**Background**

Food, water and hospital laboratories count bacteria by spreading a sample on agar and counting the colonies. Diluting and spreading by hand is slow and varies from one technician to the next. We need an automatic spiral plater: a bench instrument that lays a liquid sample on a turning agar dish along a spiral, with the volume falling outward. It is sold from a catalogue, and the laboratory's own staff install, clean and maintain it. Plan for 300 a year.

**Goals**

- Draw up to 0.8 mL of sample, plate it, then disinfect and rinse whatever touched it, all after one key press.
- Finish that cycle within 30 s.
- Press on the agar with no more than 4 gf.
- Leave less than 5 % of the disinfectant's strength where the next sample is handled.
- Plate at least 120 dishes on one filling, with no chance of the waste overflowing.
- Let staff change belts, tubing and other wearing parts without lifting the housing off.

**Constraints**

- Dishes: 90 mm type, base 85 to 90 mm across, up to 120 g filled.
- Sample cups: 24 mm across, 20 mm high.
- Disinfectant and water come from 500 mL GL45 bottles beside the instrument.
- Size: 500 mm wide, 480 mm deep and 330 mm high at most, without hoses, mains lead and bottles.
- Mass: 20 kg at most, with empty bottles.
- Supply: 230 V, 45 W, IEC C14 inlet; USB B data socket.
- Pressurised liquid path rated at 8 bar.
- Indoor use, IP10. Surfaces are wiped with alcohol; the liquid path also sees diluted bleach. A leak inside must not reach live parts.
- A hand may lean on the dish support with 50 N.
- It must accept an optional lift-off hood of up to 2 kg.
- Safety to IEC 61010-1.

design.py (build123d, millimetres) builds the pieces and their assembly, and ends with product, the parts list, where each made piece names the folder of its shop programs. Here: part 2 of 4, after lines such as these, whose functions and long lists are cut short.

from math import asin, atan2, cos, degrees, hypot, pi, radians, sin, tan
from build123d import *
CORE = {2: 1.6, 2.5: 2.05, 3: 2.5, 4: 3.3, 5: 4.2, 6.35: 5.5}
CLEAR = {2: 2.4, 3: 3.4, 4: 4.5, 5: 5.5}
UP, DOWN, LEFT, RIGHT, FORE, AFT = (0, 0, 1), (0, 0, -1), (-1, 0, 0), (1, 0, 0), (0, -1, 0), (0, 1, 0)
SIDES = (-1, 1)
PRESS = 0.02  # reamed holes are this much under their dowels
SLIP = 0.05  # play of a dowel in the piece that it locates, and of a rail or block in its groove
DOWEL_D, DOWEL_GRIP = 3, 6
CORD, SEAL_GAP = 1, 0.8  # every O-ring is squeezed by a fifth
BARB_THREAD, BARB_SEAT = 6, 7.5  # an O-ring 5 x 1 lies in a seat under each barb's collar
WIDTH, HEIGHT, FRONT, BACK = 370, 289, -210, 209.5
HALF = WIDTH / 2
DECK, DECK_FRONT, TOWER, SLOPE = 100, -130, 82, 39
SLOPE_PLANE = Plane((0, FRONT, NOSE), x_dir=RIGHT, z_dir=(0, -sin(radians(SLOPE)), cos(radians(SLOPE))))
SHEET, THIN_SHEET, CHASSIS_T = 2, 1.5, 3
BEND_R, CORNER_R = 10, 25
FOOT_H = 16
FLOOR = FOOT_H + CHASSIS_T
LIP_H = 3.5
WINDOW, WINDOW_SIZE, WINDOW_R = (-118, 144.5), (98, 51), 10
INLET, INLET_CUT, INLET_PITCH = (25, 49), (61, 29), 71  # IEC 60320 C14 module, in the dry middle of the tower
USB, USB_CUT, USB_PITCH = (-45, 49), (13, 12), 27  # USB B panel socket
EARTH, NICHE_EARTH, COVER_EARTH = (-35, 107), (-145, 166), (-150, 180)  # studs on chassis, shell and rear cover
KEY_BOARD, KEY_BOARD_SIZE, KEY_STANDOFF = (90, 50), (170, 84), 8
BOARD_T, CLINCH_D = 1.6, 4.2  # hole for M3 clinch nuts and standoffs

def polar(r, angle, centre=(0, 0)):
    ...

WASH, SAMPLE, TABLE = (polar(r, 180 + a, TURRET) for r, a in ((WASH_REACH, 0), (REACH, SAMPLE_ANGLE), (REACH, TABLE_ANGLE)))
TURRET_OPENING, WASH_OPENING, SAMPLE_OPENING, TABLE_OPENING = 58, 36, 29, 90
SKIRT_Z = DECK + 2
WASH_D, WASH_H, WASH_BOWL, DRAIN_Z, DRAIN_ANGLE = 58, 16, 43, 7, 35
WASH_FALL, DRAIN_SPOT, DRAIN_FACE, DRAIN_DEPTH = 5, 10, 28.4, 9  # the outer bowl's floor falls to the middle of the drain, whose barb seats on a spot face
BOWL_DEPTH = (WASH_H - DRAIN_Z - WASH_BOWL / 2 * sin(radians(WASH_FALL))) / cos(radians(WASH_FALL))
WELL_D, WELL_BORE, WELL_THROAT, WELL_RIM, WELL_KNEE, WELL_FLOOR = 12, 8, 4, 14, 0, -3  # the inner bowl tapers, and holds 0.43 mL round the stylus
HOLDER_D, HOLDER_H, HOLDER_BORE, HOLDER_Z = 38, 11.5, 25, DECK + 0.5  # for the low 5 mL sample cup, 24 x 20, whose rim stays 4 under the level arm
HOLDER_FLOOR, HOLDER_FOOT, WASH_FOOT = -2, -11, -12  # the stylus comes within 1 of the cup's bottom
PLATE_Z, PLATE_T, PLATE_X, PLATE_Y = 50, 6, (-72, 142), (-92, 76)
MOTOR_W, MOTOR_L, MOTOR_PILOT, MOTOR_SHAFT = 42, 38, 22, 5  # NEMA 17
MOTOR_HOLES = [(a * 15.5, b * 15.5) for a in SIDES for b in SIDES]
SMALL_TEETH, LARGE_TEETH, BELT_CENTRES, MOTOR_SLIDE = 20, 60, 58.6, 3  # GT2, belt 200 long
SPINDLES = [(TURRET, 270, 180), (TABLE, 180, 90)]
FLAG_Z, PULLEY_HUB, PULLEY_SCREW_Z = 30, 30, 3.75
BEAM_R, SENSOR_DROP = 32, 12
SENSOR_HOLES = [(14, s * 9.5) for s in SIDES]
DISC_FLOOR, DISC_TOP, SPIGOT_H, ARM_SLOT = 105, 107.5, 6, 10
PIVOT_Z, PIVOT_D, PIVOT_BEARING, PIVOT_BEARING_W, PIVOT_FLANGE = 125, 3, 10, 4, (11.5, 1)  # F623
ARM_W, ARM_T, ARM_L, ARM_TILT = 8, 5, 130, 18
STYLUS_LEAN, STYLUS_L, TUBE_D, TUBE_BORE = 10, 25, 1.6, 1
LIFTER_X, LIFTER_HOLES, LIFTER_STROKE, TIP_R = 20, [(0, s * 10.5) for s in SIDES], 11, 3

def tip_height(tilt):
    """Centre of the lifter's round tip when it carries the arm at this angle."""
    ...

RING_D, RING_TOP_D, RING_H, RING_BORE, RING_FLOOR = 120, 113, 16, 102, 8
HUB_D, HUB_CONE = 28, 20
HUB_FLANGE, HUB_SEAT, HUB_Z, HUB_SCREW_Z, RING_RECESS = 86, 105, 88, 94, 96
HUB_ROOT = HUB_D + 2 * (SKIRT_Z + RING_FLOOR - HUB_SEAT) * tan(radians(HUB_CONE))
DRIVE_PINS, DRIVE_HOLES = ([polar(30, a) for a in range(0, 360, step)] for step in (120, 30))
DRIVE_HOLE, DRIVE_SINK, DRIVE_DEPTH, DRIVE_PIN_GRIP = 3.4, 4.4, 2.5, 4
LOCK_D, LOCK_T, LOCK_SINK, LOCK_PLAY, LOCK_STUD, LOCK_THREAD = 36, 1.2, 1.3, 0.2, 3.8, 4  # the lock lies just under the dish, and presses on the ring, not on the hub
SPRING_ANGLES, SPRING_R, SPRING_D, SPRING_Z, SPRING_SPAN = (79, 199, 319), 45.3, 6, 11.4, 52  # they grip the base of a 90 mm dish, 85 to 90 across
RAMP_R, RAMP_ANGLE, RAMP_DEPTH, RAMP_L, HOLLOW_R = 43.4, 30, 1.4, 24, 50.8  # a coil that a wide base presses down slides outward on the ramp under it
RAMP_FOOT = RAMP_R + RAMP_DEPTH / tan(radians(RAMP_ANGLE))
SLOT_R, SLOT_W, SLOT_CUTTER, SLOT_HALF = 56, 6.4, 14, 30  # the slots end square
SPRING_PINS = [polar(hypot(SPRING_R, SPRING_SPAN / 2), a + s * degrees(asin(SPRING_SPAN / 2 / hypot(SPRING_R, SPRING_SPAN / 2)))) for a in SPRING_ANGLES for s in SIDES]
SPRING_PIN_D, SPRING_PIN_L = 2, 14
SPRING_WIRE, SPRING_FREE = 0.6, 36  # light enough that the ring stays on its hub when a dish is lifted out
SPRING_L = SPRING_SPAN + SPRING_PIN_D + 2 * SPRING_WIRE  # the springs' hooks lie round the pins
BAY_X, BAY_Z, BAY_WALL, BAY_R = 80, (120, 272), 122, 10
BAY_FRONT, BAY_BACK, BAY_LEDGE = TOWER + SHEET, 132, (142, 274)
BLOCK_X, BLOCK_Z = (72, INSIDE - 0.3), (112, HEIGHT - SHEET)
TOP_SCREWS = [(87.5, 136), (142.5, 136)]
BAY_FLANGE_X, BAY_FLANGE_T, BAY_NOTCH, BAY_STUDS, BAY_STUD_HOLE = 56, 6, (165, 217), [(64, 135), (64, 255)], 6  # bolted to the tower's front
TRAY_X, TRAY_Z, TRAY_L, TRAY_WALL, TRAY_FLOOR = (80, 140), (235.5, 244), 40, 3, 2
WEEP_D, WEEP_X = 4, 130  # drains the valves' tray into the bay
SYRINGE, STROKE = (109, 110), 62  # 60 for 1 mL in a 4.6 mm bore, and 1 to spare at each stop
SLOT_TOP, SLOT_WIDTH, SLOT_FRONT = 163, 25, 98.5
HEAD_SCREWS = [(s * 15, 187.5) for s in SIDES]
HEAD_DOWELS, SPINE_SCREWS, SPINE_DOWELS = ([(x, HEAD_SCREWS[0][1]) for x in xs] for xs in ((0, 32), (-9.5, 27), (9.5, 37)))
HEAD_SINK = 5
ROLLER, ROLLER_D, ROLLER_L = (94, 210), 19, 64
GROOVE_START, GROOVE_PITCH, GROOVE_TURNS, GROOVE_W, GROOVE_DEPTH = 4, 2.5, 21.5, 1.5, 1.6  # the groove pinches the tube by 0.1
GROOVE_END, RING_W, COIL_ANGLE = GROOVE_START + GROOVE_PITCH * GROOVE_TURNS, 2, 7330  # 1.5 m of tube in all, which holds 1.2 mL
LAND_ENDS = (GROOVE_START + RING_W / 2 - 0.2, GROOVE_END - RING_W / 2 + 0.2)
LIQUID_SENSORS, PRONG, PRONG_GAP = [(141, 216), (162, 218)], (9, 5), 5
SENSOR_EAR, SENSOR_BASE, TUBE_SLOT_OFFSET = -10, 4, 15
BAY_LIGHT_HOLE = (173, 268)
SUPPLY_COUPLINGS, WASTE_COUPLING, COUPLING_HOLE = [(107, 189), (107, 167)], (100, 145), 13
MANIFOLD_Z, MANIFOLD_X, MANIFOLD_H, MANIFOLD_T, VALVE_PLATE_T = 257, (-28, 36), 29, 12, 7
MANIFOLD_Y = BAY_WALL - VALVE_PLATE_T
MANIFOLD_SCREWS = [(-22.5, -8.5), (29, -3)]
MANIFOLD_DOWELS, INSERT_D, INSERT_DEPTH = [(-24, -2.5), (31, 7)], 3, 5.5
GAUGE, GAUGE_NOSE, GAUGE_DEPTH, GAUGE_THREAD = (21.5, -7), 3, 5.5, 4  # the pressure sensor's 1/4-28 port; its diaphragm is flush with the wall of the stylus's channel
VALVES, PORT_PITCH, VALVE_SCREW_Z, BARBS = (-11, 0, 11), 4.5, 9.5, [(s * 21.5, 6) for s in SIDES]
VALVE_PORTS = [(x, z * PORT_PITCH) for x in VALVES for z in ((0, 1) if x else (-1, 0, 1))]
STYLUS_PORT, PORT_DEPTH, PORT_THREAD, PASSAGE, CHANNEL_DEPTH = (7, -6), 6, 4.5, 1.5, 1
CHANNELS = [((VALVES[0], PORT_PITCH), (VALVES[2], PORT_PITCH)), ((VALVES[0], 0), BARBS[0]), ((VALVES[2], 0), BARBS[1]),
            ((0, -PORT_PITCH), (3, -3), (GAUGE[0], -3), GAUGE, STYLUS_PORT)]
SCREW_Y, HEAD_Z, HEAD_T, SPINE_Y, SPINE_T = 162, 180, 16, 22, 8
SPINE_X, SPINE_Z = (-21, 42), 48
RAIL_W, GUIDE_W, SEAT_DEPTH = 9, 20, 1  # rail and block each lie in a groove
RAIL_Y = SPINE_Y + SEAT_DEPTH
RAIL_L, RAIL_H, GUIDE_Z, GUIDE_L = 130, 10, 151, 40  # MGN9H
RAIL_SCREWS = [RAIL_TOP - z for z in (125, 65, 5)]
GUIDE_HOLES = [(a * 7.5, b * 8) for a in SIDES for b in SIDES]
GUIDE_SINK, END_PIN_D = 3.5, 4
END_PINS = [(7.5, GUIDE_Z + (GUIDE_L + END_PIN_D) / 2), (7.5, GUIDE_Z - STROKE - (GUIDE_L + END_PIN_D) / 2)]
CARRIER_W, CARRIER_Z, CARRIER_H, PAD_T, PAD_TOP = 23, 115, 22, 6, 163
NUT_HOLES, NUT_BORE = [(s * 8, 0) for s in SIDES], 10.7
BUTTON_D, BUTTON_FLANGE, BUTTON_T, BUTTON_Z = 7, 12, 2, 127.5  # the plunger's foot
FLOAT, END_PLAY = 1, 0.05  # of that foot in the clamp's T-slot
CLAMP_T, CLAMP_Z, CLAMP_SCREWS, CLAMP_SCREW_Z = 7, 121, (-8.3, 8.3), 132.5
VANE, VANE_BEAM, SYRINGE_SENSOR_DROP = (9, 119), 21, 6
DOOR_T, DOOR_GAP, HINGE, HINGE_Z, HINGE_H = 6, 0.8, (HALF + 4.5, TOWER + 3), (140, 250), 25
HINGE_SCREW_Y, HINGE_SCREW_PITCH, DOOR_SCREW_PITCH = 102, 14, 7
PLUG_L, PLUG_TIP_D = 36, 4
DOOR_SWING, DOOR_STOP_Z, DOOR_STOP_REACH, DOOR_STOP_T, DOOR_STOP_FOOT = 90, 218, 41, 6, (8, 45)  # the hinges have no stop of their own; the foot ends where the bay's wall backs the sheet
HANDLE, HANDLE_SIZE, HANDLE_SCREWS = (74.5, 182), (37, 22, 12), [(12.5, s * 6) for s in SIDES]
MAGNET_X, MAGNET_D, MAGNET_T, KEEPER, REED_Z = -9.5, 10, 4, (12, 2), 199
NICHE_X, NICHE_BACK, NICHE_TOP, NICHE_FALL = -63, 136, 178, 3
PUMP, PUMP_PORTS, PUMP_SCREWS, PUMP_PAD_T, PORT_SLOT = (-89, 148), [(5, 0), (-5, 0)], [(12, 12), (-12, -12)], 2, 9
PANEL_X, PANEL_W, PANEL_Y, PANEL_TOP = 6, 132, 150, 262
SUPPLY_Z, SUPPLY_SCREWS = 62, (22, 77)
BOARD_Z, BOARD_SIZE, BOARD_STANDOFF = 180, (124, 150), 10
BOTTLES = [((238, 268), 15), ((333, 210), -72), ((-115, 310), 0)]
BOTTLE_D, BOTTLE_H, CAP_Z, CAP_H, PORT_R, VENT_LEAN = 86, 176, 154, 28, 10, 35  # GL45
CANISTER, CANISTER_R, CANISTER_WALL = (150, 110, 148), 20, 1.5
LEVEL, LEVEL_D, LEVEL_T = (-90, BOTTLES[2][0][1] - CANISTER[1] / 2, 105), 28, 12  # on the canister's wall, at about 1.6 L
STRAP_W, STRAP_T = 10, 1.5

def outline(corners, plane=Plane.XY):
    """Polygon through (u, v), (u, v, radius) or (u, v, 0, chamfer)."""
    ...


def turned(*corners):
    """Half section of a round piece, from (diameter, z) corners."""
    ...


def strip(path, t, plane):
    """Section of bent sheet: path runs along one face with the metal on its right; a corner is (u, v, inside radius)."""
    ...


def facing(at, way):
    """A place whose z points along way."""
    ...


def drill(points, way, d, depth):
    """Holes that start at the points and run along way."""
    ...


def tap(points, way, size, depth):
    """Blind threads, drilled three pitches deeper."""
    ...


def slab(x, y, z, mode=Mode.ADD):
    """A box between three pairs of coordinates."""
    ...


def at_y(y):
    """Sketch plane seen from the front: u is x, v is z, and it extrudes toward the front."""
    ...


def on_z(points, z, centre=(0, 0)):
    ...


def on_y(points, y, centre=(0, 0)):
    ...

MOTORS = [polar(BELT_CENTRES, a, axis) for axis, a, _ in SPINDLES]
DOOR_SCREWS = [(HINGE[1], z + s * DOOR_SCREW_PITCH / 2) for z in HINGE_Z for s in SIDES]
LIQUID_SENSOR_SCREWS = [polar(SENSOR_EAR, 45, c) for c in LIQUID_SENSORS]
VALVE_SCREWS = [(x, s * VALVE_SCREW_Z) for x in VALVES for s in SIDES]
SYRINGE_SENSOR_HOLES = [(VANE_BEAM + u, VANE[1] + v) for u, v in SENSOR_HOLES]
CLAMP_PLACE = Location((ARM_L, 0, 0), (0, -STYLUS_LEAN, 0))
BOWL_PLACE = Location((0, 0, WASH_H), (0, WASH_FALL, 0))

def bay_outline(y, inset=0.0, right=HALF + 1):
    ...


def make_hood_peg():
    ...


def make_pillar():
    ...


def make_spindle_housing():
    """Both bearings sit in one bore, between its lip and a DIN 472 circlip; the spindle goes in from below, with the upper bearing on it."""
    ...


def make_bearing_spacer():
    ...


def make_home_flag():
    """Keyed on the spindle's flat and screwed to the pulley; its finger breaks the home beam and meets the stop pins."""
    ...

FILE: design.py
def make_dish_ring():
    """For 90 mm Petri dishes; three springs cross slots in its rim, each over a hollow with a ramp. Set down anyhow, it lies level on the hub's three pins, and drops home within 30 deg."""
    seat, low, run = HUB_SEAT - SKIRT_Z, RING_FLOOR - RAMP_DEPTH, RAMP_FOOT - RAMP_R
    with BuildPart() as hollow:
        with BuildSketch(Plane.XY.offset(low)) as plan:
            Circle(HOLLOW_R)
            split(bisect_by=Plane.YZ.offset(RAMP_FOOT))
            fillet(plan.vertices().group_by(Axis.X)[0], 1.6)
        extrude(amount=2 * RAMP_DEPTH)
        extrude(outline([(RAMP_R, RING_FLOOR), (RAMP_FOOT, low), (RAMP_FOOT + run, RING_FLOOR)], Plane.XZ), RAMP_L / 2, both=True)
        with Locations(*((RAMP_FOOT, s * RAMP_L / 2, low) for s in SIDES)):
            Cone(0, run, RAMP_DEPTH, align=(Align.CENTER, Align.CENTER, Align.MIN))
    with BuildPart() as ring:
        revolve(turned((HUB_ROOT, seat, 0, 0.5), (RING_RECESS, seat, 0.5), (RING_RECESS, 0, 0, 0.5), (RING_D, 0, 0, 0.4), (RING_D, 5, 10), (RING_TOP_D, RING_H, 1), (RING_BORE, RING_H, 0, 0.4),
                       (RING_BORE, RING_FLOOR, 0.5), (HUB_D, RING_FLOOR)), Axis.Z)
        with BuildSketch(Plane.XY.offset(SPRING_Z)):
            r = SLOT_R - SLOT_CUTTER / 2
            for a in SPRING_ANGLES:
                SlotArc(Edge.make_three_point_arc(*(polar(r, a + k * SLOT_HALF) for k in (-1, 0, 1))), SLOT_CUTTER)
        extrude(amount=SLOT_W / 2, both=True, mode=Mode.SUBTRACT)
        with PolarLocations(0, len(SPRING_ANGLES), SPRING_ANGLES[0]):
            add(hollow.part, mode=Mode.SUBTRACT)
        drill(on_z(SPRING_PINS, 0), UP, SPRING_PIN_D - PRESS, SPRING_Z)
        drill([(0, 0, RING_FLOOR)], DOWN, LOCK_D + 0.6, LOCK_SINK)
        with Locations(*(facing(p, DOWN) for p in on_z(DRIVE_HOLES, seat))):
            CounterSinkHole(DRIVE_HOLE / 2, DRIVE_SINK / 2, DRIVE_DEPTH, 90)
    return ring.part


def make_dish_spring():
    with BuildPart() as spring:
        revolve(turned((SPRING_D - 2 * SPRING_WIRE, 0), (SPRING_D, 0), (SPRING_D, SPRING_L), (SPRING_D - 2 * SPRING_WIRE, SPRING_L)), Axis.Z)
    return spring.part


def make_wash_station():
    """The narrow inner bowl spills into the outer one, whose floor falls to the drain at the side; the skirt hangs over the deck's lip."""
    lip, stem = DECK + LIP_H - SKIRT_Z, WASH_OPENING - 0.4
    with BuildPart() as station:
        revolve(turned((0, WASH_FOOT), (stem, WASH_FOOT, 0, 1), (stem, lip), (stem + 10, lip), (stem + 10, 0), (WASH_D, 0, 0, 0.4), (WASH_D, WASH_H, 3), (WASH_BOWL - 1, WASH_H, 0, 1), (WASH_BOWL - 1, WELL_RIM),
                       (WELL_BORE, WELL_RIM), (WELL_THROAT, WELL_KNEE), (WELL_THROAT, WELL_FLOOR), (0, WELL_FLOOR)), Axis.Z)
        revolve(BOWL_PLACE * turned((WELL_D, -BOWL_DEPTH), (WASH_BOWL, -BOWL_DEPTH), (WASH_BOWL, 3), (WELL_D, 3)), Axis.Z.located(BOWL_PLACE), mode=Mode.SUBTRACT)
        mouth = [(DRAIN_FACE, 0, DRAIN_Z)]
        drill(mouth, RIGHT, DRAIN_SPOT, 1)
        drill(mouth, LEFT, BARB_SEAT, SEAL_GAP)
        drill(mouth, LEFT, 5, DRAIN_DEPTH)
    return station.part


def make_sample_holder():
    lip, stem = DECK + LIP_H - HOLDER_Z, SAMPLE_OPENING - 0.4
    with BuildPart() as holder:
        revolve(turned((0, HOLDER_FOOT), (stem, HOLDER_FOOT, 0, 1), (stem, lip), (stem + 6, lip), (stem + 6, 0), (HOLDER_D, 0, 0, 0.3), (HOLDER_D, HOLDER_H, 1.5), (HOLDER_BORE, HOLDER_H, 0, 0.5),
                       (HOLDER_BORE, HOLDER_FLOOR), (0, HOLDER_FLOOR)), Axis.Z)
    return holder.part


# ---------------------------------------------------------------- syringe bay
def make_bay_block():
    """The white bay: it carries manifold, sensors and roller in front and the syringe drive behind."""
    x, wall = SYRINGE[0], BAY_BACK - BAY_WALL
    with BuildPart() as block:
        extrude(outline([(BAY_FRONT, BLOCK_Z[0]), (BAY_BACK, BLOCK_Z[0]), (BAY_BACK, BAY_LEDGE[1]), BAY_LEDGE, (BAY_LEDGE[0], BLOCK_Z[1]), (BAY_FRONT + BEND_R, BLOCK_Z[1]),
                         (BAY_FRONT + BEND_R, BLOCK_Z[1] - BEND_R), (BAY_FRONT, BLOCK_Z[1] - BEND_R)], Plane.YZ.offset(BLOCK_X[0])), BLOCK_X[1] - BLOCK_X[0])
        edge, (low, high) = BLOCK_X[0], BAY_NOTCH
        slab((BAY_FLANGE_X, edge), (BAY_FRONT, BAY_FRONT + BAY_FLANGE_T), (BLOCK_Z[0], BLOCK_Z[1] - BEND_R))
        extrude(outline([(0, low), (edge, low, 10.5), (edge, high, 10.5), (0, high)], at_y(BAY_FRONT)), -BAY_FLANGE_T, mode=Mode.SUBTRACT)
        extrude(bay_outline(BAY_WALL), BAY_WALL - TOWER, mode=Mode.SUBTRACT)
        left, right = x - SLOT_WIDTH / 2, x + SLOT_WIDTH / 2
        extrude(outline([(left, DECK), (right, DECK), (right, SLOT_TOP + 1, 2.5), (left, SLOT_TOP + 1, 2.5)], at_y(BAY_BACK)), wall, mode=Mode.SUBTRACT)
        slab((left, right), (SLOT_FRONT, BAY_WALL), (DECK, BAY_Z[0]), Mode.SUBTRACT)
        with BuildSketch(at_y(BAY_BACK)):
            with Locations((x, MANIFOLD_Z)):
                RectangleRounded(35, 26, 2.5)
                with Locations((0, BARBS[0][1])):
                    SlotCenterToCenter(2 * BARBS[1][0], 10)
                SlotCenterPoint((GAUGE[0] / 2, GAUGE[1]), GAUGE, 10)
            for centre in LIQUID_SENSORS:
                with Locations(Location(centre, 45)):
                    with Locations(*((0, s * (PRONG_GAP + PRONG[1]) / 2) for s in SIDES)):
                        RectangleRounded(PRONG[0] + 0.4, PRONG[1] + 0.4, 1.7)
                    with Locations((TUBE_SLOT_OFFSET, 0)):
                        SlotOverall(14, 5)
        extrude(amount=wall, mode=Mode.SUBTRACT)
        drill(on_y(HEAD_SCREWS, BAY_WALL, (x, 0)), AFT, CLEAR[4], wall)
        drill(on_y(HEAD_SCREWS, BAY_WALL, (x, 0)), AFT, 9.5, HEAD_SINK)
        drill(on_y(HEAD_DOWELS, BAY_BACK, (x, 0)), FORE, DOWEL_D + SLIP, DOWEL_GRIP + 1)
        drill(on_y(MANIFOLD_DOWELS, BAY_WALL, (x, MANIFOLD_Z)), AFT, DOWEL_D - PRESS, wall)
        drill(on_y(BAY_STUDS, BAY_FRONT), AFT, BAY_STUD_HOLE, BAY_FLANGE_T)
        drill([(WEEP_X, BAY_WALL, TRAY_Z[0] + TRAY_FLOOR + WEEP_D / 2)], AFT, WEEP_D, wall)
        drill(on_y([BAY_LIGHT_HOLE], BAY_WALL), AFT, 4.5, wall)
        drill(on_y([ROLLER], BAY_WALL), AFT, 4, wall)
        drill(on_y(MANIFOLD_SCREWS, BAY_WALL, (x, MANIFOLD_Z)), AFT, 3, wall)
        tap(on_y(LIQUID_SENSOR_SCREWS, BAY_BACK), FORE, 3, 7)
        drill(on_z(TOP_SCREWS, BLOCK_Z[1]), DOWN, 3, BLOCK_Z[1] - BAY_LEDGE[1])
    return block.part


def make_valve_tray():
    """Solvent-welded to the back of the bay, between the valves and the syringe's motor."""
    (left, right), (low, high), back = TRAY_X, TRAY_Z, BAY_BACK + TRAY_L

    def plan(inset, z):
        return outline([(left + inset, BAY_BACK), (right - inset, BAY_BACK), (right - inset, back - inset, 9 - inset), (left + inset, back - inset, 9 - inset)], Plane.XY.offset(z))

    with BuildPart() as tray:
        extrude(plan(0, low), high - low)
        extrude(plan(TRAY_WALL, low + TRAY_FLOOR), high - low, mode=Mode.SUBTRACT)
    return tray.part


def manifold_outline(y):
    (left, right), h = MANIFOLD_X, MANIFOLD_H / 2
    return outline([(left, -h, 1), (right, -h, 1), (right, h, 0, 2), (left, h, BAY_R)], at_y(y))


def make_manifold_body():
    """Channels in its back face link the valves; all that goes to the stylus sweeps the pressure sensor's face. 1/4-28 flat-bottom ports take the syringe and the stylus tube."""
    axis, low = SYRINGE[1] - MANIFOLD_Y, -MANIFOLD_H / 2
    with BuildPart() as body:
        extrude(manifold_outline(0), MANIFOLD_T)
        with BuildSketch(at_y(0)):
            for a, b in (pair for channel in CHANNELS for pair in zip(channel, channel[1:])):
                SlotCenterPoint(((a[0] + b[0]) / 2, (a[1] + b[1]) / 2), b, PASSAGE)
            with Locations(GAUGE):
                Circle(GAUGE_NOSE / 2)
        extrude(amount=CHANNEL_DEPTH, mode=Mode.SUBTRACT)
        drill(on_y(MANIFOLD_SCREWS, 0), FORE, CLEAR[3], MANIFOLD_T)
        drill(on_y(MANIFOLD_DOWELS, 0), FORE, DOWEL_D + SLIP, 5)
        drill(on_y([STYLUS_PORT], 0), FORE, PASSAGE, MANIFOLD_T)
        drill([(0, 0, 0)], FORE, PASSAGE, 0.75 - axis)
        drill([(0, axis, low)], UP, PASSAGE, 0.75 - low)
        for mouth, way in (((0, axis, low), UP), ((STYLUS_PORT[0], -MANIFOLD_T, STYLUS_PORT[1]), AFT)):
            drill([mouth], way, CORE[6.35], PORT_DEPTH)
            drill([mouth], way, 6.35, PORT_THREAD)
    return body.part


def make_manifold_plate():
    """Heat-bonded over the channels, which also anneals both; the valves screw into brass inserts and seal with their own gaskets, barbs and sensor on O-rings."""
    with BuildPart() as plate:
        extrude(manifold_outline(0), -VALVE_PLATE_T)
        for points, d in ((MANIFOLD_SCREWS, CLEAR[3]), (MANIFOLD_DOWELS, DOWEL_D + SLIP), (VALVE_PORTS, PASSAGE), (BARBS, 5), ([GAUGE], GAUGE_NOSE + 0.1)):
            drill(on_y(points, 0), AFT, d, VALVE_PLATE_T)
        for points, d, depth in ((VALVE_SCREWS, INSERT_D, INSERT_DEPTH), (BARBS, BARB_SEAT, SEAL_GAP), ([GAUGE], CORE[6.35], GAUGE_DEPTH), ([GAUGE], 6.35, GAUGE_THREAD)):
            drill(on_y(points, VALVE_PLATE_T), FORE, d, depth)
    return plate.part


def make_tube_roller():
    """The stylus tube is pressed into its left-hand groove; two flats blunt the land where it runs out."""
    root = ROLLER_D / 2 - GROOVE_DEPTH
    rings = [(d, z + s * RING_W / 2) for z in (GROOVE_START, GROOVE_END) for d, s in ((ROLLER_D, -1), (2 * root - 0.4, -1), (2 * root - 0.4, 1), (ROLLER_D, 1))]
    grooves = {}
    for turns in (1, GROOVE_TURNS % 1):
        with BuildLine() as turn:
            Helix(GROOVE_PITCH, GROOVE_PITCH * turns, ROLLER_D / 2, lefthand=True)
        with BuildPart() as grooves[turns]:
            sweep(outline([(root, -GROOVE_W / 2), (ROLLER_D / 2 + 1, -GROOVE_W / 2), (ROLLER_D / 2 + 1, GROOVE_W / 2), (root, GROOVE_W / 2)], Plane.XZ), turn.line, is_frenet=True)
    with BuildPart() as roller:
        revolve(turned((0, 0), (ROLLER_D, 0, 0, 0.4), *rings, (ROLLER_D, ROLLER_L, 2), (0, ROLLER_L)), Axis.Z)
        for k in range(int(GROOVE_TURNS) + 1):
            with Locations((0, 0, GROOVE_START + k * GROOVE_PITCH)):
                add(grooves[min(1, GROOVE_TURNS - k)].part, mode=Mode.SUBTRACT)
        for z in LAND_ENDS:
            slab((-ROLLER_D, ROLLER_D), (root + 0.05, ROLLER_D), (z - 1, z + 1), Mode.SUBTRACT)
        tap([(0, 0, 0)], UP, 4, 12)
    return roller.part


def make_syringe_head():
    """Joins bay, motor and spine; two dowels at each end set it square."""
    front = BAY_BACK - SCREW_Y
    with BuildPart() as head:
        slab(SPINE_X, (front, SPINE_Y), (0, HEAD_T))
        drill([(0, 0, 0)], UP, MOTOR_PILOT + 0.1, HEAD_T)
        drill(on_z(MOTOR_HOLES, 0), UP, CLEAR[3], HEAD_T)
        for screws, dowels, y, way, depth in ((HEAD_SCREWS, HEAD_DOWELS, front, AFT, 7), (SPINE_SCREWS, SPINE_DOWELS, SPINE_Y, FORE, 9.5)):
            tap(on_y(screws, y, (0, -HEAD_Z)), way, 4, depth)
            drill(on_y(dowels, y, (0, -HEAD_Z)), way, DOWEL_D - PRESS, DOWEL_GRIP)
    return head.part


def make_syringe_spine():
    """Carries the rail, its end pins and the home sensor."""
    (left, right), top = SPINE_X, HEAD_Z + HEAD_T
    with BuildPart() as spine:
        extrude(outline([(left, SPINE_Z, 3), (right, SPINE_Z, 3), (right, top, 3), (left, top, 3)], at_y(0)), -SPINE_T)
        slab([s * (RAIL_W + SLIP) / 2 for s in SIDES], (0, SEAT_DEPTH), (SPINE_Z, top), Mode.SUBTRACT)
        drill(on_y(SPINE_SCREWS, 0), AFT, CLEAR[4], SPINE_T)
        drill(on_y(SPINE_DOWELS, 0), AFT, DOWEL_D + SLIP, SPINE_T)
        drill(on_y([(0, z) for z in RAIL_SCREWS] + SYRINGE_SENSOR_HOLES, 0), AFT, 3, SPINE_T)
        drill(on_y(END_PINS, 0), AFT, END_PIN_D - PRESS, SPINE_T)
    return spine.part


def make_plunger_carrier():
    """Reaches from the guide block through the bay's wall to the plunger."""
    nose, seat, top = SYRINGE[1] + CLAMP_T - SCREW_Y, RAIL_Y - RAIL_H, PAD_TOP - CARRIER_Z
    back, pad = seat + SEAT_DEPTH, seat - PAD_T
    with BuildPart() as carrier:
        extrude(outline([(nose, 0), (back, 0), (back, top), (pad, top), (pad, CARRIER_H), (nose, CARRIER_H)], Plane.YZ), CARRIER_W / 2, both=True)
        slab([s * (GUIDE_W + SLIP) / 2 for s in SIDES], (seat, back), (0, top), Mode.SUBTRACT)
        drill([(0, 0, 0)], UP, NUT_BORE, CARRIER_H)
        drill(on_z(NUT_HOLES, 0), UP, CLEAR[3], CARRIER_H)
        drill(on_y(GUIDE_HOLES, pad, (0, GUIDE_Z - CARRIER_Z)), AFT, CLEAR[3], PAD_T)
        drill(on_y(GUIDE_HOLES, pad, (0, GUIDE_Z - CARRIER_Z)), AFT, 6, GUIDE_SINK)
        tap([(x, nose, CLAMP_SCREW_Z - CARRIER_Z) for x in CLAMP_SCREWS], AFT, 3, 7.5)
        drill([(CARRIER_W / 2, VANE[0], VANE[1] - CARRIER_Z)], LEFT, 3 - PRESS, 6)
    return carrier.part


def make_plunger_clamp():
    """Its T-slot pushes and pulls the plunger's foot and lets it float sideways, so that only the barrel guides the rod."""
    w, h = CARRIER_W / 2, CARRIER_Z + CARRIER_H - CLAMP_Z
    rib = [(-3.6, -CLAMP_T, 3), (0, -CLAMP_T - 3.4, 3.5), (3.6, -CLAMP_T, 3)]
    with BuildPart() as clamp:
        extrude(outline([(-w, -CLAMP_T, 1), *rib, (w, -CLAMP_T, 1), (w, CLAMP_T), (-w, CLAMP_T)]), h)
        for d, depth in ((BUTTON_FLANGE, BUTTON_T + END_PLAY), (BUTTON_D, h)):
            with BuildSketch(Plane.XY.offset(BUTTON_Z - CLAMP_Z)):
                SlotCenterPoint((0, CLAMP_T), (0, 0), d + 2 * FLOAT)
            extrude(amount=depth, mode=Mode.SUBTRACT)
        drill([(x, -CLAMP_T, CLAMP_SCREW_Z - CLAMP_Z) for x in CLAMP_SCREWS], AFT, CLEAR[3], 2 * CLAMP_T)
    return clamp.part


def make_door():
    """Clear, flush with the tower, notched round the roller."""
    with BuildPart() as door:
        extrude(bay_outline(0, DOOR_GAP, HALF), -DOOR_T)
        with BuildSketch(at_y(0)), Locations((BAY_X, ROLLER[1])):
            SlotCenterToCenter(2 * (ROLLER[0] - BAY_X), ROLLER_D + 3)
        extrude(amount=-DOOR_T, mode=Mode.SUBTRACT)
        drill(on_y(HANDLE_SCREWS, 0, HANDLE), AFT, CLEAR[3], DOOR_T)
        tap([(HALF, DOOR_T / 2, z) for _, z in DOOR_SCREWS], LEFT, 2, 7)
    return door.part


def make_door_stop():
    """Drawn about the hinges' axis and screwed on like a hinge; its arm meets the open door."""
    near, far, wall, (first, last) = DOOR_T / 2, DOOR_T / 2 + DOOR_STOP_T, HALF - HINGE[0], DOOR_STOP_FOOT
    with BuildPart() as stop:
        extrude(outline([(near, -DOOR_STOP_REACH, 1), (far, -DOOR_STOP_REACH, 3), (far, last, 3), (wall, last), (wall, first), (near, first, 2)]), HINGE_H / 2, both=True)
        holes = [(far, HINGE_SCREW_Y - HINGE[1], s * HINGE_SCREW_PITCH / 2) for s in SIDES]
        drill(holes, LEFT, CLEAR[3], far - wall)
        drill(holes, LEFT, 6.2, far - wall - 5)
    return stop.part


def make_door_handle():
    """It overlaps the tower's front; its magnet holds the door shut and closes the interlock's reed switch."""
    w, h, t = HANDLE_SIZE
    with BuildPart() as handle:
        with BuildSketch():
            RectangleRounded(w, h, 3.5)
        extrude(amount=t)
        chamfer(handle.edges().group_by(Axis.Z)[-1], 1)
        with BuildSketch(Plane.XY.offset(t)), Locations((MAGNET_X, 0)):
            RectangleRounded(10, 10, 1.7)
        extrude(amount=-1.5, mode=Mode.SUBTRACT)
        drill([(MAGNET_X, 0, 0)], UP, MAGNET_D + 0.1, MAGNET_T)
        tap(on_z(HANDLE_SCREWS, 0), UP, 3, 7)
    return handle.part


# ---------------------------------------------------------------- bought parts
HEADS = {"ISO4762": {2: (3.8, 2), 3: (5.5, 3), 4: (7, 4)}, "ISO7380": {3: (5.7, 1.65), 4: (7.6, 2.2)}, "ISO10642": {3: (6.72, 1.86)}}
HEX_KEY = {2: 1.5, 3: 2.5, 4: 3}


def hexagon(flats, z0, z1, mode=Mode.ADD):
    with Locations((0, 0, z0)):
        add(Solid.extrude(Face(Wire.make_polygon([polar(flats / 2 / cos(radians(30)), a) for a in range(0, 360, 60)])), (0, 0, z1 - z0)), mode=mode)


def make_screw(name):
    standard, size = name.split(" M")
    d, length = map(float, size.split("x"))
    tip = [(0, -length), (d, -length, 0, 0.12 * d)]
    with BuildPart() as screw:
        if standard == "ISO4026":
            revolve(turned(*tip, (d, 0), (0, 0)), Axis.Z)
            hexagon(d / 2, -0.4 * d, 0, Mode.SUBTRACT)
        else:
            across, h = HEADS[standard][d]
            head = {"ISO4762": [(d, 0), (across, 0), (across, h, 0, 0.1 * d), (0, h)],
                    "ISO7380": [(d, 0), (across, 0), (across, 0.15 * h), (0.9 * across, 0.45 * h), (0.7 * across, 0.8 * h), (0.5 * across, h), (0, h)],
                    "ISO10642": [(d, -h), (across, 0), (0, 0)]}[standard]
            revolve(turned(*tip, *head), Axis.Z)
            hexagon(HEX_KEY[d] - 0.5 * (standard != "ISO4762"), head[-1][1] - 0.6 * h, head[-1][1], Mode.SUBTRACT)
    return screw.part


def make_stud(d, length):
    with BuildPart() as stud:
        revolve(turned((0, -length), (d, -length, 0, 0.12 * d), (d, 0, 0, 0.12 * d), (0, 0)), Axis.Z)
    return stud.part


def make_ring(bore, outside, h, edge=0.0):
    """Washers, spacers, bearing rings, pins and magnets."""
    with BuildPart() as ring:
        revolve(turned((bore, 0, 0, edge * bool(bore)), (outside, 0, 0, edge), (outside, h, 0, edge), (bore, h, 0, edge * bool(bore))), Axis.Z)
    return ring.part


def make_nut(bore, flats, h):
    with BuildPart() as nut:
        hexagon(flats, 0, h)
        drill([(0, 0, 0)], UP, bore, h)
    return nut.part


def make_clinch_nut():
    with BuildPart() as nut:
        revolve(turned((3, -0.9), (CLINCH_D, -0.9), (CLINCH_D, 0), (6.3, 0), (6.3, 1.5), (3, 1.5)), Axis.Z)
    return nut.part


def make_clinch_stud(d, length):
    with BuildPart() as stud:
        revolve(turned((0, 0), (d, 0), (d, length, 0, 0.12 * d), (0, length)), Axis.Z)
    return stud.part


def make_insert():
    with BuildPart() as insert:
        revolve(turned((2, -4), (INSERT_D, -4), (INSERT_D, 0), (2, 0)), Axis.Z)
    return insert.part


def make_weld_stud():
    with BuildPart() as stud:
        revolve(turned((0, 0), (5.5, 0), (5.5, 0.8), (4, 0.8), (4, 12, 0, 0.5), (0, 12)), Axis.Z)
    return stud.part


def make_pivot_bearing():
    """The outer ring; z = 0 is its flanged face."""
    d, t = PIVOT_FLANGE
    with BuildPart() as ring:
        revolve(turned((5.6, 0), (d, 0, 0, 0.15), (d, -t), (PIVOT_BEARING, -t), (PIVOT_BEARING, -PIVOT_BEARING_W, 0, 0.15), (5.6, -PIVOT_BEARING_W)), Axis.Z)
    return ring.part


def make_shoulder_screw():
    with BuildPart() as screw:
        revolve(turned((0, -35), (2.5, -35, 0, 0.3), (2.5, -30), (PIVOT_D - 0.02, -30, 0, 0.15), (PIVOT_D - 0.02, 0), (5, 0), (5, 2, 0, 0.2), (0, 2)), Axis.Z)
        hexagon(2, 0.6, 2, Mode.SUBTRACT)
    return screw.part


def make_lifter_plug():
    """Keyed by a flat, and slim enough to pass grommet and spindle; z = 0 is its shoulder."""
    with BuildPart() as plug:
        revolve(turned((0, -5), (5.02, -5, 0, 0.4), (5.02, 0), (6, 0), (6, 9), (4, 13), (0, 13)), Axis.Z)
        slab((-3, 3), (2, 3), (-5, 0), Mode.SUBTRACT)
    return plug.part


def make_lifter_socket():
    with BuildPart() as socket:
        revolve(turned((5, 0, 0, 0.3), (7.5, 0, 0, 0.3), (7.5, 18), (0, 18), (0, 5.5), (5, 5.5)), Axis.Z)
        slab((-2, 2), (2.05, 3), (0, 5.5))
        slab((-7, 7), (-4, -3), (2, 18))
    return socket.part


def make_reed_switch():
    with BuildPart() as reed:
        with BuildSketch():
            RectangleRounded(5, 14, 1)
        extrude(amount=3)
    return reed.part


def make_circlip(bore, outside, t):
    with BuildPart() as clip:
        revolve(turned((bore, 0), (outside, 0), (outside, t), (bore, t)), Axis.Z)
        slab((0, outside), (-1.5, 1.5), (0, t), Mode.SUBTRACT)
    return clip.part


def make_foot():
    with BuildPart() as foot:
        revolve(turned((3.5, 0), (25, 0), (21, -FOOT_H, 2), (9, -FOOT_H), (9, -4), (3.5, -4)), Axis.Z)
    return foot.part


def make_motor_case():
    """NEMA 17; the shaft leaves the face at z = 0, the socket is on +x."""
    w = MOTOR_W / 2
    with BuildPart() as case:
        extrude(outline([(-w, -w, 0, 4), (w, -w, 0, 4), (w, w, 0, 4), (-w, w, 0, 4)]), -MOTOR_L)
        revolve(turned((0, 0), (MOTOR_PILOT, 0), (MOTOR_PILOT, 2, 0, 0.3), (0, 2)), Axis.Z)
        slab((w, w + 5), (-8, 8), (-MOTOR_L + 1, -MOTOR_L + 9))
        drill([(0, 0, 2)], DOWN, MOTOR_SHAFT + 0.1, MOTOR_L)
        drill([(0, 0, -8)], DOWN, 26.2, 22)
        drill(on_z(MOTOR_HOLES, 0), DOWN, 3, 4.5)
    return case.part


def rotor_corners():
    return [(0, -35), (MOTOR_SHAFT, -35), (MOTOR_SHAFT, -29.9), (26, -29.9), (26, -8.1), (MOTOR_SHAFT, -8.1)]


def make_motor_rotor():
    with BuildPart() as rotor:
        revolve(turned(*rotor_corners(), (MOTOR_SHAFT, 24, 0, 0.4), (0, 24)), Axis.Z)
        slab((2, 3), (-3, 3), (8, 24), Mode.SUBTRACT)
    return rotor.part


def make_lead_screw():
    """The rotor with its Tr8x2 screw."""
    with BuildPart() as screw:
        revolve(turned(*rotor_corners(), (MOTOR_SHAFT, 2.5), (8, 2.5), (8, 135, 0, 1), (0, 135)), Axis.Z)
    return screw.part


def make_lead_nut():
    with BuildPart() as nut:
        revolve(turned((8.05, -12), (10.2, -12, 0, 0.4), (10.2, 0), (22, 0), (22, 4), (8.05, 4)), Axis.Z)
        slab((-11, 11), (-5.5, 5.5), (-12, 4), Mode.INTERSECT)
        drill(on_z(NUT_HOLES, 0), UP, 3, 4)
    return nut.part


def pulley_d(teeth):
    return 2 * teeth / pi - 0.51


def make_pulley(teeth, bore, hub, flanged, tapped=()):
    d = pulley_d(teeth)
    rim, low, high = ([(d + 4, 7.4), (d + 4, 8), (d, 8), (d, 15), (d + 4, 15), (d + 4, 16)], 8, 15) if flanged else ([(d, 7.4), (d, 16)], 7.4, 16)
    with BuildPart() as pulley:
        revolve(turned((bore, 0, 0, 0.3), (hub, 0), (hub, 7.4), *rim, (bore, 16, 0, 0.3)), Axis.Z)
        with BuildSketch(Plane.XY.offset(low)), PolarLocations(d / 2 - 0.2, teeth):
            Circle(0.55)
        extrude(amount=high - low, mode=Mode.SUBTRACT)
        drill([(0, 0, PULLEY_SCREW_Z)], RIGHT, 4, hub / 2)
        if tapped:
            drill(on_z(tapped, 0), UP, 3, 6)
    return pulley.part


def make_belt():
    """From the spindle to the motor along +x; its teeth are left out."""
    large, small = pulley_d(LARGE_TEETH) / 2, pulley_d(SMALL_TEETH) / 2
    a = 90 - degrees(asin((large - small) / BELT_CENTRES))
    with BuildPart() as belt:
        with BuildSketch():
            for grow, mode in ((0.7, Mode.ADD), (0, Mode.SUBTRACT)):
                with BuildLine():
                    first = ThreePointArc(*(polar(large + grow, b) for b in (a, 180, -a)))
                    second = ThreePointArc(*(polar(small + grow, b, (BELT_CENTRES, 0)) for b in (-a, 0, a)))
                    Line(first @ 1, second @ 0)
                    Line(second @ 1, first @ 0)
                make_face(mode=mode)
        extrude(amount=6)
    return belt.part


def make_home_sensor():
    """The beam crosses the slot on the z axis; z = 0 is the mounting face."""
    with BuildPart() as sensor:
        slab((-3, 24), (-3.2, 3.2), (0, 14))
        slab((10, 18), (-13, 13), (0, 3))
        slab((-3, 6), (-4, 4), (4.5, 9.5), Mode.SUBTRACT)
        drill(on_z(SENSOR_HOLES, 0), UP, 3.4, 3)
    return sensor.part


def make_lifter_case():
    with BuildPart() as case:
        revolve(turned((0, -19), (15, -19, 0, 0.5), (15, 0), (7, 0), (7, 9, 0, 0.4), (3.05, 9), (3.05, -15.5 + LIFTER_STROKE + 2), (5, -15.5 + LIFTER_STROKE + 2), (5, -15.5), (0, -15.5)), Axis.Z)
        with BuildSketch():
            SlotCenterToCenter(21, 7, 90)
            Circle(7, mode=Mode.SUBTRACT)
        extrude(amount=-3)
        drill(on_z(LIFTER_HOLES, 0), DOWN, 2, 3)
    return case.part


def make_lifter_rod():
    """Drawn about the case's face, fully drawn in."""
    top = tip_height(0) - 4 - DISC_FLOOR
    with BuildPart() as rod:
        revolve(turned((0, -15.5), (4.9, -15.5), (4.9, -13.5), (3, -13.5), (3, top), (2, top), (2, top + 3, 0, 0.2), (0, top + 3)), Axis.Z)
    return rod.part


def make_rail():
    """MGN9; it lies on y = 0 and hangs from z = 0."""
    with BuildPart() as rail:
        slab((-RAIL_W / 2, RAIL_W / 2), (-6.5, 0), (-RAIL_L, 0))
        for s in SIDES:
            slab((s * 3.8, s * 5), (-5.2, -3.8), (-RAIL_L, 0), Mode.SUBTRACT)
        holes = [(0, -6.5, -z) for z in range(5, RAIL_L, 20)]
        drill(holes, AFT, 3.5, 6.5)
        drill(holes, AFT, 6, 3.5)
    return rail.part


def make_guide_block():
    with BuildPart() as block:
        slab((-GUIDE_W / 2, GUIDE_W / 2), (-RAIL_H, -2), (-GUIDE_L / 2, GUIDE_L / 2))
        slab((-4.53, 4.53), (-6.53, 0), (-GUIDE_L, GUIDE_L), Mode.SUBTRACT)
        for s in SIDES:
            slab((s * 3.85, s * 5), (-5.17, -3.83), (-GUIDE_L / 2, GUIDE_L / 2))
        drill(on_y(GUIDE_HOLES, -RAIL_H), AFT, 3, 3)
    return block.part

def make_syringe_barrel():
    """z = 0 is the manifold's face; the nose is 1/4-28."""
    with BuildPart() as barrel:
        revolve(turned((4.6, -92), (9, -92, 0, 0.5), (9, -0.5), (5, -0.5), (5, 0), (6.35, 0), (6.35, 4), (4.6, 4), (4.6, PORT_DEPTH), (1, PORT_DEPTH), (1, -6), (4.6, -6)), Axis.Z)
    return barrel.part


def make_plunger():
    foot = BUTTON_Z - MANIFOLD_Z + MANIFOLD_H / 2
    with BuildPart() as plunger:
        revolve(turned((0, foot), (BUTTON_FLANGE, foot, 0, 0.3), (BUTTON_FLANGE, foot + BUTTON_T, 0, 0.3), (BUTTON_D, foot + BUTTON_T), (BUTTON_D, -98, 0, 1), (4.4, -98), (4.4, -17), (4.56, -17),
                       (4.56, -6.5, 0, 0.4), (0, -6.5)), Axis.Z)
    return plunger.part


def make_valve(ways):
    """Face-mounted rocker valve; its ports lie along y on z = 0, and are drawn all open."""
    with BuildPart() as valve:
        slab((-5, 5), (-12, 12), (0, 11))
        slab((-5, 5), (-7, 7), (11, 43))
        drill([(0, s * VALVE_SCREW_Z, 0) for s in SIDES], UP, 2.2, 11)
        drill([(0, k * PORT_PITCH, 0) for k in (1, 0, -1)[:ways]], UP, PASSAGE, 3)
        slab((-1, 1), ((2 - ways) * PORT_PITCH - 1, PORT_PITCH + 1), (3, 5), Mode.SUBTRACT)
    return valve.part


def make_pressure_sensor():
    """The end of its nose is the diaphragm; an O-ring round the nose keeps the thread dry."""
    shoulder, thread = SEAL_GAP - GAUGE_DEPTH, 0.5 - GAUGE_THREAD
    with BuildPart() as sensor:
        revolve(turned((0, -VALVE_PLATE_T), (GAUGE_NOSE, -VALVE_PLATE_T, 0, 0.1), (GAUGE_NOSE, shoulder), (5.3, shoulder), (5.3, thread), (6.35, thread), (6.35, 0), (7.8, 0), (7.8, 22, 0, 1), (0, 22)), Axis.Z)
        hexagon(8, 1, 6)
    return sensor.part


def make_o_ring(bore):
    with BuildPart() as ring:
        Torus((bore + CORD) / 2, CORD / 2)
    return ring.part


def make_barb():
    """Its collar closes the O-ring's seat."""
    with BuildPart() as barb:
        revolve(turned((2, -BARB_THREAD), (5, -BARB_THREAD, 0, 0.4), (5, 0), (9, 0), (9, 1), (3, 1), (3, 5), (3.8, 5), (2.8, 9), (2, 9)), Axis.Z)
        hexagon(7, 1, 3)
        drill([(0, 0, 0)], UP, 2, 9)
    return barb.part


def make_tube_fitting():
    """1/4-28 flangeless nut with its ferrule."""
    with BuildPart() as fitting:
        revolve(turned((TUBE_D, -PORT_DEPTH), (4.6, -PORT_DEPTH), (4.6, -4), (6.35, -4), (6.35, 0.5), (8.5, 0.5), (8.5, 6, 0, 0.8), (TUBE_D + 0.2, 6), (TUBE_D + 0.2, -4)), Axis.Z)
        with BuildSketch(Plane.XY.offset(0.5)), PolarLocations(4.45, 12):
            Circle(0.6)
        extrude(amount=6, mode=Mode.SUBTRACT)
    return fitting.part


def make_liquid_sensor():
    """The tube lies along x between two prongs that reach through the bay's wall."""
    with BuildPart() as sensor:
        with BuildSketch():
            RectangleRounded(PRONG[0], PRONG_GAP + 2 * PRONG[1], 1.5)
            SlotCenterPoint((SENSOR_EAR / 2, 0), (SENSOR_EAR, 0), 6.5)
        extrude(amount=-SENSOR_BASE)
        with BuildSketch(), Locations(*((0, s * (PRONG_GAP + PRONG[1]) / 2) for s in SIDES)):
            RectangleRounded(*PRONG, 1.5)
        extrude(amount=BAY_BACK - BAY_WALL + 8)
        drill([(SENSOR_EAR, 0, 0)], DOWN, CLEAR[3], SENSOR_BASE)
    return sensor.part


def make_light_strip():
    with BuildPart() as light:
        slab((-37.5, 37.5), (-4, 4), (-0.5, 0))
        with Locations((0, 0, -1)), GridLocations(12.5, 0, 6, 1):
            Box(3.5, 2.8, 1)
    return light.part


def make_coupling_body():
    """Panel-mount quick coupling with its thumb latch; z = 0 is the panel's outer face."""
    with BuildPart() as body:
        revolve(turned((2.4, -21), (3.2, -21), (4.4, -17), (3.4, -17), (3.4, -12), (12.7, -12, 0, 0.6), (12.7, 1), (15, 1), (15, 11, 0, 0.5), (2.4, 11)), Axis.Z)
        hexagon(16, 0, 4)
        with BuildSketch(Plane.XY.offset(11)):
            Circle(7.5)
            with Locations((0, -4.75)):
                Rectangle(10, 9.5)
        extrude(amount=1)
        slab((-5, 5), (-9.5, -8.5), (4.5, 11))
        drill([(0, 0, 12)], DOWN, 8, 18)
    return body.part


def make_coupling_plug():
    """Its O-ring grips the body's bore."""
    with BuildPart() as plug:
        revolve(turned((2.4, -5), (7.9, -5, 0, 0.8), (7.9, -3), (8.02, -3), (8.02, -1), (7.9, -1), (7.9, 12), (12, 12), (12, 25), (5.5, 26), (5.5, PLUG_L - 2), (PLUG_TIP_D, PLUG_L), (2.4, PLUG_L)), Axis.Z)
        hexagon(12.7, 15, 24)
        drill([(0, 0, -5)], UP, 2.4, 41)
    return plug.part


def make_hinge_leaf():
    """Fixed part of the door hinge, about its axis; it is bevelled, so that door and knuckle swing clear to 220 deg."""
    with BuildPart() as leaf:
        extrude(outline([(-4.5, 4.5), (3.5, 4.5, 0, 3.5), (3.5, 23, 2), (-4.5, 23)]), HINGE_H / 2, both=True)
        for s in SIDES:
            with BuildSketch(Plane.XY.offset(s * 7)):
                Circle(4.2)
                with Locations((-2, 2.5)):
                    Rectangle(4, 5)
            extrude(amount=s * (HINGE_H / 2 - 7))
            drill([(0, 0, s * 7)], (0, 0, s), 3.05, 4)
        holes = [(3.5, HINGE_SCREW_Y - HINGE[1], s * HINGE_SCREW_PITCH / 2) for s in SIDES]
        drill(holes, LEFT, CLEAR[3], 8)
        drill(holes, LEFT, 6.2, 3)
    return leaf.part


def make_hinge_knuckle():
    with BuildPart() as knuckle:
        extrude(outline([(-4.5, -3), (4.2, -3, 2.8), (4.2, 3, 2.8), (-4.5, 3)]), 6.9, both=True)
        Cylinder(1.5, 21)
        holes = [(4.5, 0, s * DOOR_SCREW_PITCH / 2) for s in SIDES]
        drill(holes, LEFT, 2.2, 9)
        drill(holes, LEFT, 4, 3)
    return knuckle.part


def make_pump():
    """Micro diaphragm pump; its barbs leave the head at z = 0."""
    with BuildPart() as pump:
        with BuildSketch():
            RectangleRounded(38, 38, 4)
        extrude(amount=-24)
        revolve(turned((0, -24), (28, -24), (28, -56, 0, 1), (0, -56)), Axis.Z)
        with BuildSketch(), Locations(*PUMP_PORTS):
            Circle(2.2)
        extrude(amount=13)
        drill(on_z(PUMP_PORTS, 13), DOWN, 2.4, 18)
        with BuildSketch(Plane.XY.offset(-5)):
            SlotCenterPoint((0, 0), PUMP_PORTS[0], 4)
        extrude(amount=-3, mode=Mode.SUBTRACT)
        drill(on_z(PUMP_SCREWS, 0), DOWN, 3, 7)
    return pump.part


def make_grommet(bore, hole, t):
    with BuildPart() as grommet:
        revolve(turned((bore, -1.5), (hole + 3, -1.5, 0.7), (hole + 3, 0), (hole, 0), (hole, t), (hole + 3, t), (hole + 3, t + 1.5, 0.7), (bore, t + 1.5)), Axis.Z)
    return grommet.part


def make_power_supply():
    """Enclosed, 99 x 97 x 30; its base is y = 0 and its terminals are at z = 0."""
    with BuildPart() as supply:
        slab((-48.5, 48.5), (-30, 0), (0, 99))
        slab((-47, 47), (-30, -18), (0, 13), Mode.SUBTRACT)
        with Locations((0, -30, 56)), Locations(Plane.XZ), GridLocations(9, 32, 10, 2):
            Box(3, 26, 2, mode=Mode.SUBTRACT)
        drill([(0, 0, z) for z in SUPPLY_SCREWS], FORE, 3, 5)
    return supply.part


def make_mains_inlet():
    """C14 socket, fuse drawer and rocker switch; z = 0 is the panel's outer face."""
    with BuildPart() as inlet:
        with BuildSketch():
            RectangleRounded(INLET_PITCH + 9, 33, 3)
        extrude(amount=3)
        with BuildSketch():
            RectangleRounded(INLET_CUT[0] - 0.6, INLET_CUT[1] - 0.6, 2)
        extrude(amount=-32)
        slab((5, 29), (-8.2, 8.2), (-14, 3), Mode.SUBTRACT)
        slab((-8, 1), (-12, 12), (3, 4))
        slab((-27, -13), (-10, 10), (3, 7))
        drill([(s * INLET_PITCH / 2, 0, 0) for s in SIDES], UP, CLEAR[3], 3)
    return inlet.part


def make_mains_plug():
    """IEC 60320 C13, moulded onto its cord."""
    with BuildPart() as plug:
        slab((-11.95, 11.95), (-8.15, 8.15), (-17, 0))
        with BuildSketch():
            RectangleRounded(28, 21, 4)
        extrude(amount=30, taper=4)
        revolve(turned((7, 30), (13, 30), (9, 48), (7, 48)), Axis.Z)
    return plug.part


def make_usb_socket():
    with BuildPart() as socket:
        with BuildSketch():
            RectangleRounded(USB_PITCH + 9, 15, 4)
        extrude(amount=-8)
        slab((-8, 8), (-7.5, 7.5), (-28, -8))
        slab((-4.2, 4.2), (-3.9, 3.9), (-9, 0), Mode.SUBTRACT)
        drill([(s * USB_PITCH / 2, 0, 0) for s in SIDES], DOWN, 3, 8)
    return socket.part


def make_ring_terminal():
    with BuildPart() as terminal:
        revolve(turned((4.3, 0), (8, 0), (8, LUG_T), (4.3, LUG_T)), Axis.Z)
        slab((3, 7), (-2, 2), (0, LUG_T))
        slab((7, 16), (-2, 2), (0, 4))
    return terminal.part


def make_bottle():
    """500 mL, GL45."""
    with BuildPart() as bottle:
        revolve(turned((0, 0), (BOTTLE_D, 0, 9), (BOTTLE_D, 112, 28), (41, 146, 5), (41, 152), (48, 153), (48, CAP_Z - 1), (45, CAP_Z), (45, BOTTLE_H), (36, BOTTLE_H), (36, 144, 7),
                       (BOTTLE_D - 5, 110.5, 26), (BOTTLE_D - 5, 4, 7), (0, 4)), Axis.Z)
    return bottle.part


def make_waste_canister():
    """2 L, GL45."""
    (w, d, h), t, forms = CANISTER, CANISTER_WALL, {}
    for inset in (0, t):
        with BuildPart() as forms[inset]:
            with BuildSketch(Plane.XY.offset(inset)):
                RectangleRounded(w - 2 * inset, d - 2 * inset, CANISTER_R - inset)
            extrude(amount=h - 2 * inset)
            fillet(forms[inset].edges().filter_by(Plane.XY), 10 - inset)
    with BuildPart() as canister:
        add(forms[0].part)
        revolve(turned((0, h), (45, h), (45, BOTTLE_H), (0, BOTTLE_H)), Axis.Z)
        add(forms[t].part, mode=Mode.SUBTRACT)
        drill([(0, 0, h / 2)], UP, 38, BOTTLE_H)
    return canister.part


def make_level_strap():
    """Drawn closed about the canister's middle, with its ends meeting at the back; it runs straight from the canister's corners to the level switch."""
    (w, d, _), r, middle, front = CANISTER, CANISTER_R, LEVEL[0] - BOTTLES[2][0][0], -CANISTER[1] / 2 - LEVEL_T
    edges, knees = [middle + s * LEVEL_D / 2 for s in SIDES], []
    for s, x in zip(SIDES, edges):
        run, rise = w / 2 - r - s * x, LEVEL_T + r
        knees.append((s * w / 2, front + (run + r) * tan(atan2(rise, run) - asin(r / hypot(run, rise))), r))
    with BuildPart() as strap:
        extrude(strip([(-0.1, d / 2), (-w / 2, d / 2, r), knees[0], (edges[0], front), (edges[1], front), knees[1], (w / 2, d / 2, r), (0.1, d / 2)], STRAP_T, Plane.XY), STRAP_W)
    return strap.part


def make_bottle_cap():
    with BuildPart() as cap:
        revolve(turned((45, 0), (55, 0, 0, 0.5), (55, 4), (54, 5), (52.5, CAP_H, 2.5), (38, CAP_H), (38, CAP_H - 3), (45, CAP_H - 3)), Axis.Z)
        with BuildSketch(Plane.XY.offset(6)), PolarLocations(27, 36):
            Circle(1.3)
        extrude(amount=CAP_H - 6, mode=Mode.SUBTRACT)
    return cap.part


def make_cap_insert():
    """Seals on the bottle's rim; its two ports are on x."""
    ports = [(s * PORT_R, 0) for s in SIDES]
    with BuildPart() as insert:
        revolve(turned((0, 0), (44.5, 0), (44.5, 3), (37.6, 3), (37.6, 6.5, 0, 0.5), (0, 6.5)), Axis.Z)
        with BuildSketch(Plane.XY.offset(6.5)), Locations(*ports):
            Circle(6)
        extrude(amount=12)
        drill(on_z(ports, 0), UP, 6, 18.5)
    return insert.part


def make_port_nut(d, h):
    with BuildPart() as nut:
        revolve(turned((12, 0), (d, 0, 0, 0.4), (d, h, 0, 1), (6, h), (6, 10), (12, 10)), Axis.Z)
        with BuildSketch(), PolarLocations(d / 2 + 0.2, 14):
            Circle(0.9)
        extrude(amount=h, mode=Mode.SUBTRACT)
    return nut.part


VENT_RISE, VENT_BEND, VENT_RUN = 22, 15, 14
VENT_END = (*polar(VENT_RUN, 90 - VENT_LEAN, polar(VENT_BEND, 180 - VENT_LEAN, (VENT_BEND, VENT_RISE))),)


def make_vent_tube():
    with BuildPart() as tube:
        with BuildLine(Plane.XZ) as path:
            Line((0, 0), (0, VENT_RISE))
            bend = JernArc((0, VENT_RISE), (0, 1), VENT_BEND, -VENT_LEAN)
            Line(polar(VENT_BEND, 180 - VENT_LEAN, (VENT_BEND, VENT_RISE)), VENT_END)
        with BuildSketch():
            Circle(3.15)
            Circle(1.85, mode=Mode.SUBTRACT)
        sweep(path=path.line)
    return tube.part


def make_vent_filter():
    """A 25 mm membrane in its housing."""
    with BuildPart() as vent:
        revolve(turned((2, -7), (4, -7), (4, 0), (8, 0), (34, 1.5), (35, 1.5), (35, 4.5), (34, 4.5), (8, 6), (5, 7), (4.5, 16), (2, 16)), Axis.Z)
    return vent.part


# ---------------------------------------------------------------- places
def place(at, z_dir=UP, x_dir=RIGHT):
    return Location(Plane(at, x_dir=x_dir, z_dir=z_dir))


def upright(centre, z, angle=0):
    return Location((*centre, z), (0, 0, angle))


def fore(x, y, z):
    return place((x, y, z), FORE, RIGHT)


def aft(x, y, z):
    return place((x, y, z), AFT, LEFT)


def row(points, way, piece, frame=Location()):
    return [frame * facing(p, way) * piece for p in points]


def point(frame, *at):
    return list((frame * Location(at)).position)


def heading(frame, *way):
    return list(Vector(point(frame, *way)) - frame.position)


AXES = [upright(axis, 0, home) for axis, _, home in SPINDLES]
TURRET_AT, TABLE_AT = AXES
ARM_AT = TURRET_AT * Location((0, 0, PIVOT_Z), (0, -ARM_TILT, 0))
CLAMP_AT = ARM_AT * CLAMP_PLACE
MOTOR_AXES = [upright(m, 0, a) for m, a in zip(MOTORS, (180, 90))]
HOME_SENSORS = [axis * place((BEAM_R, 0, PLATE_Z - SENSOR_DROP), DOWN) for axis in AXES]
SCREW_AT = Location((SYRINGE[0], SCREW_Y, 0))
SYRINGE_MOTOR = SCREW_AT * place((0, 0, HEAD_Z + HEAD_T), DOWN, AFT)
SYRINGE_SENSOR = SCREW_AT * fore(VANE_BEAM, SPINE_Y - SYRINGE_SENSOR_DROP, VANE[1])
MANIFOLD_AT = Location((SYRINGE[0], MANIFOLD_Y, MANIFOLD_Z))
ROLLER_AT = fore(ROLLER[0], BAY_WALL, ROLLER[1])
WASH_AT = upright(WASH, SKIRT_Z, DRAIN_ANGLE)
GAUGE_AT = MANIFOLD_AT * aft(GAUGE[0], VALVE_PLATE_T, GAUGE[1])
BARBS_AT = [MANIFOLD_AT * facing(p, AFT) for p in on_y(BARBS, VALVE_PLATE_T)] + [WASH_AT * facing((DRAIN_FACE, 0, DRAIN_Z), RIGHT)]
PUMP_AT = fore(PUMP[0], NICHE_BACK + PUMP_PAD_T, PUMP[1])
COUPLINGS = [place((HALF, *c), RIGHT, DOWN) for c in SUPPLY_COUPLINGS] + [place((-HALF, *WASTE_COUPLING), LEFT, UP)]
BOARD_AT = aft(PANEL_X, PANEL_Y + BOARD_STANDOFF, BOARD_Z)
KEY_BOARD_AT = Location(SLOPE_PLANE) * Location((*KEY_BOARD, -KEY_STANDOFF - BOARD_T))
INLET_AT = aft(INLET[0], BACK, INLET[1])
REED_AT = aft(HANDLE[0] + MAGNET_X, BAY_FRONT, REED_Z)
BOTTLES_AT = [upright(c, 0, a) for c, a in BOTTLES]
VENTS_AT = [b * Location((PORT_R, 0, BOTTLE_H + 10)) for b in BOTTLES_AT]
# The mains earth lies under a nut of its own; above it go the leads to supply, shell and rear cover
NUT_H, LUG_T, WASHER_T = 3.2, 0.8, 0.5
BONDS_Z = FLOOR + 2 * NUT_H + LUG_T + WASHER_T
EARTH_LUGS = [upright(EARTH, FLOOR + NUT_H), *(upright(EARTH, BONDS_Z + LUG_T * k, a) for k, a in enumerate((45, 195, 155))),
              place((NICHE_EARTH[0], NICHE_BACK, NICHE_EARTH[1]), AFT, DOWN), place((COVER_EARTH[0], BACK, COVER_EARTH[1]), FORE, DOWN)]
EARTH_WASHERS = [EARTH_LUGS[k] * Location((0, 0, LUG_T)) for k in (0, 3, 4, 5)]
LIGHTS = [(128, 93, BAY_Z[1]), (WINDOW[0], 110, NICHE_TOP - THIN_SHEET)]

if __name__ == "__main__":
    # Screws on turret, arm, spindles, motors and carrier go in with medium thread lock; those in or through plastics go in dry
    SCREWS = {"Foot screw": "ISO4762 M3x8", "Panel screw": "ISO4762 M3x5", "Pillar screw": "ISO4762 M4x12", "Housing screw": "ISO4762 M4x10", "Head screw": "ISO4762 M4x12",
              "Cover screw": "ISO7380 M3x6", "Hatch screw": "ISO7380 M3x5", "Earth screw": "ISO7380 M4x20", "Set screw": "ISO4026 M4x5", "Cap set screw": "ISO4026 M2.5x4", "Spine screw": "ISO4762 M4x16",
              "Side screw": "ISO7380 M3x6", "Peg screw": "ISO7380 M3x5", "Inlet screw": "ISO7380 M3x6", "Weight screw": "ISO7380 M3x10", "Top screw": "ISO10642 M3x12",
              "Board screw": "ISO4762 M3x6", "Flag screw": "ISO4762 M3x6", "Supply screw": "ISO4762 M3x5", "Guide screw": "ISO4762 M3x5", "Motor screw": "ISO4762 M3x10", "Post screw": "ISO4762 M3x10",
              "Pump screw": "ISO4762 M3x10", "Rail screw": "ISO4762 M3x10", "Hinge screw": "ISO4762 M3x10", "Liquid sensor screw": "ISO4762 M3x10", "Handle screw": "ISO4762 M3x12",
              "Plunger screw": "ISO4762 M3x20", "Home sensor screw": "ISO4762 M3x20", "Syringe motor screw": "ISO4762 M3x20", "Syringe sensor screw": "ISO4762 M3x16",
              "Manifold screw": "ISO4762 M3x30", "Nut screw": "ISO4762 M3x25", "Lifter screw": "ISO4762 M2x5", "Door screw": "ISO4762 M2x12", "Valve screw": "ISO4762 M2x16"}
    sizes = {size: make_screw(size) for size in set(SCREWS.values())}
    screw = {name: sizes[size] for name, size in SCREWS.items()}
    peg, pillar, foot, housing, spacer, flag = make_hood_peg(), make_pillar(), make_foot(), make_spindle_housing(), make_bearing_spacer(), make_home_flag()
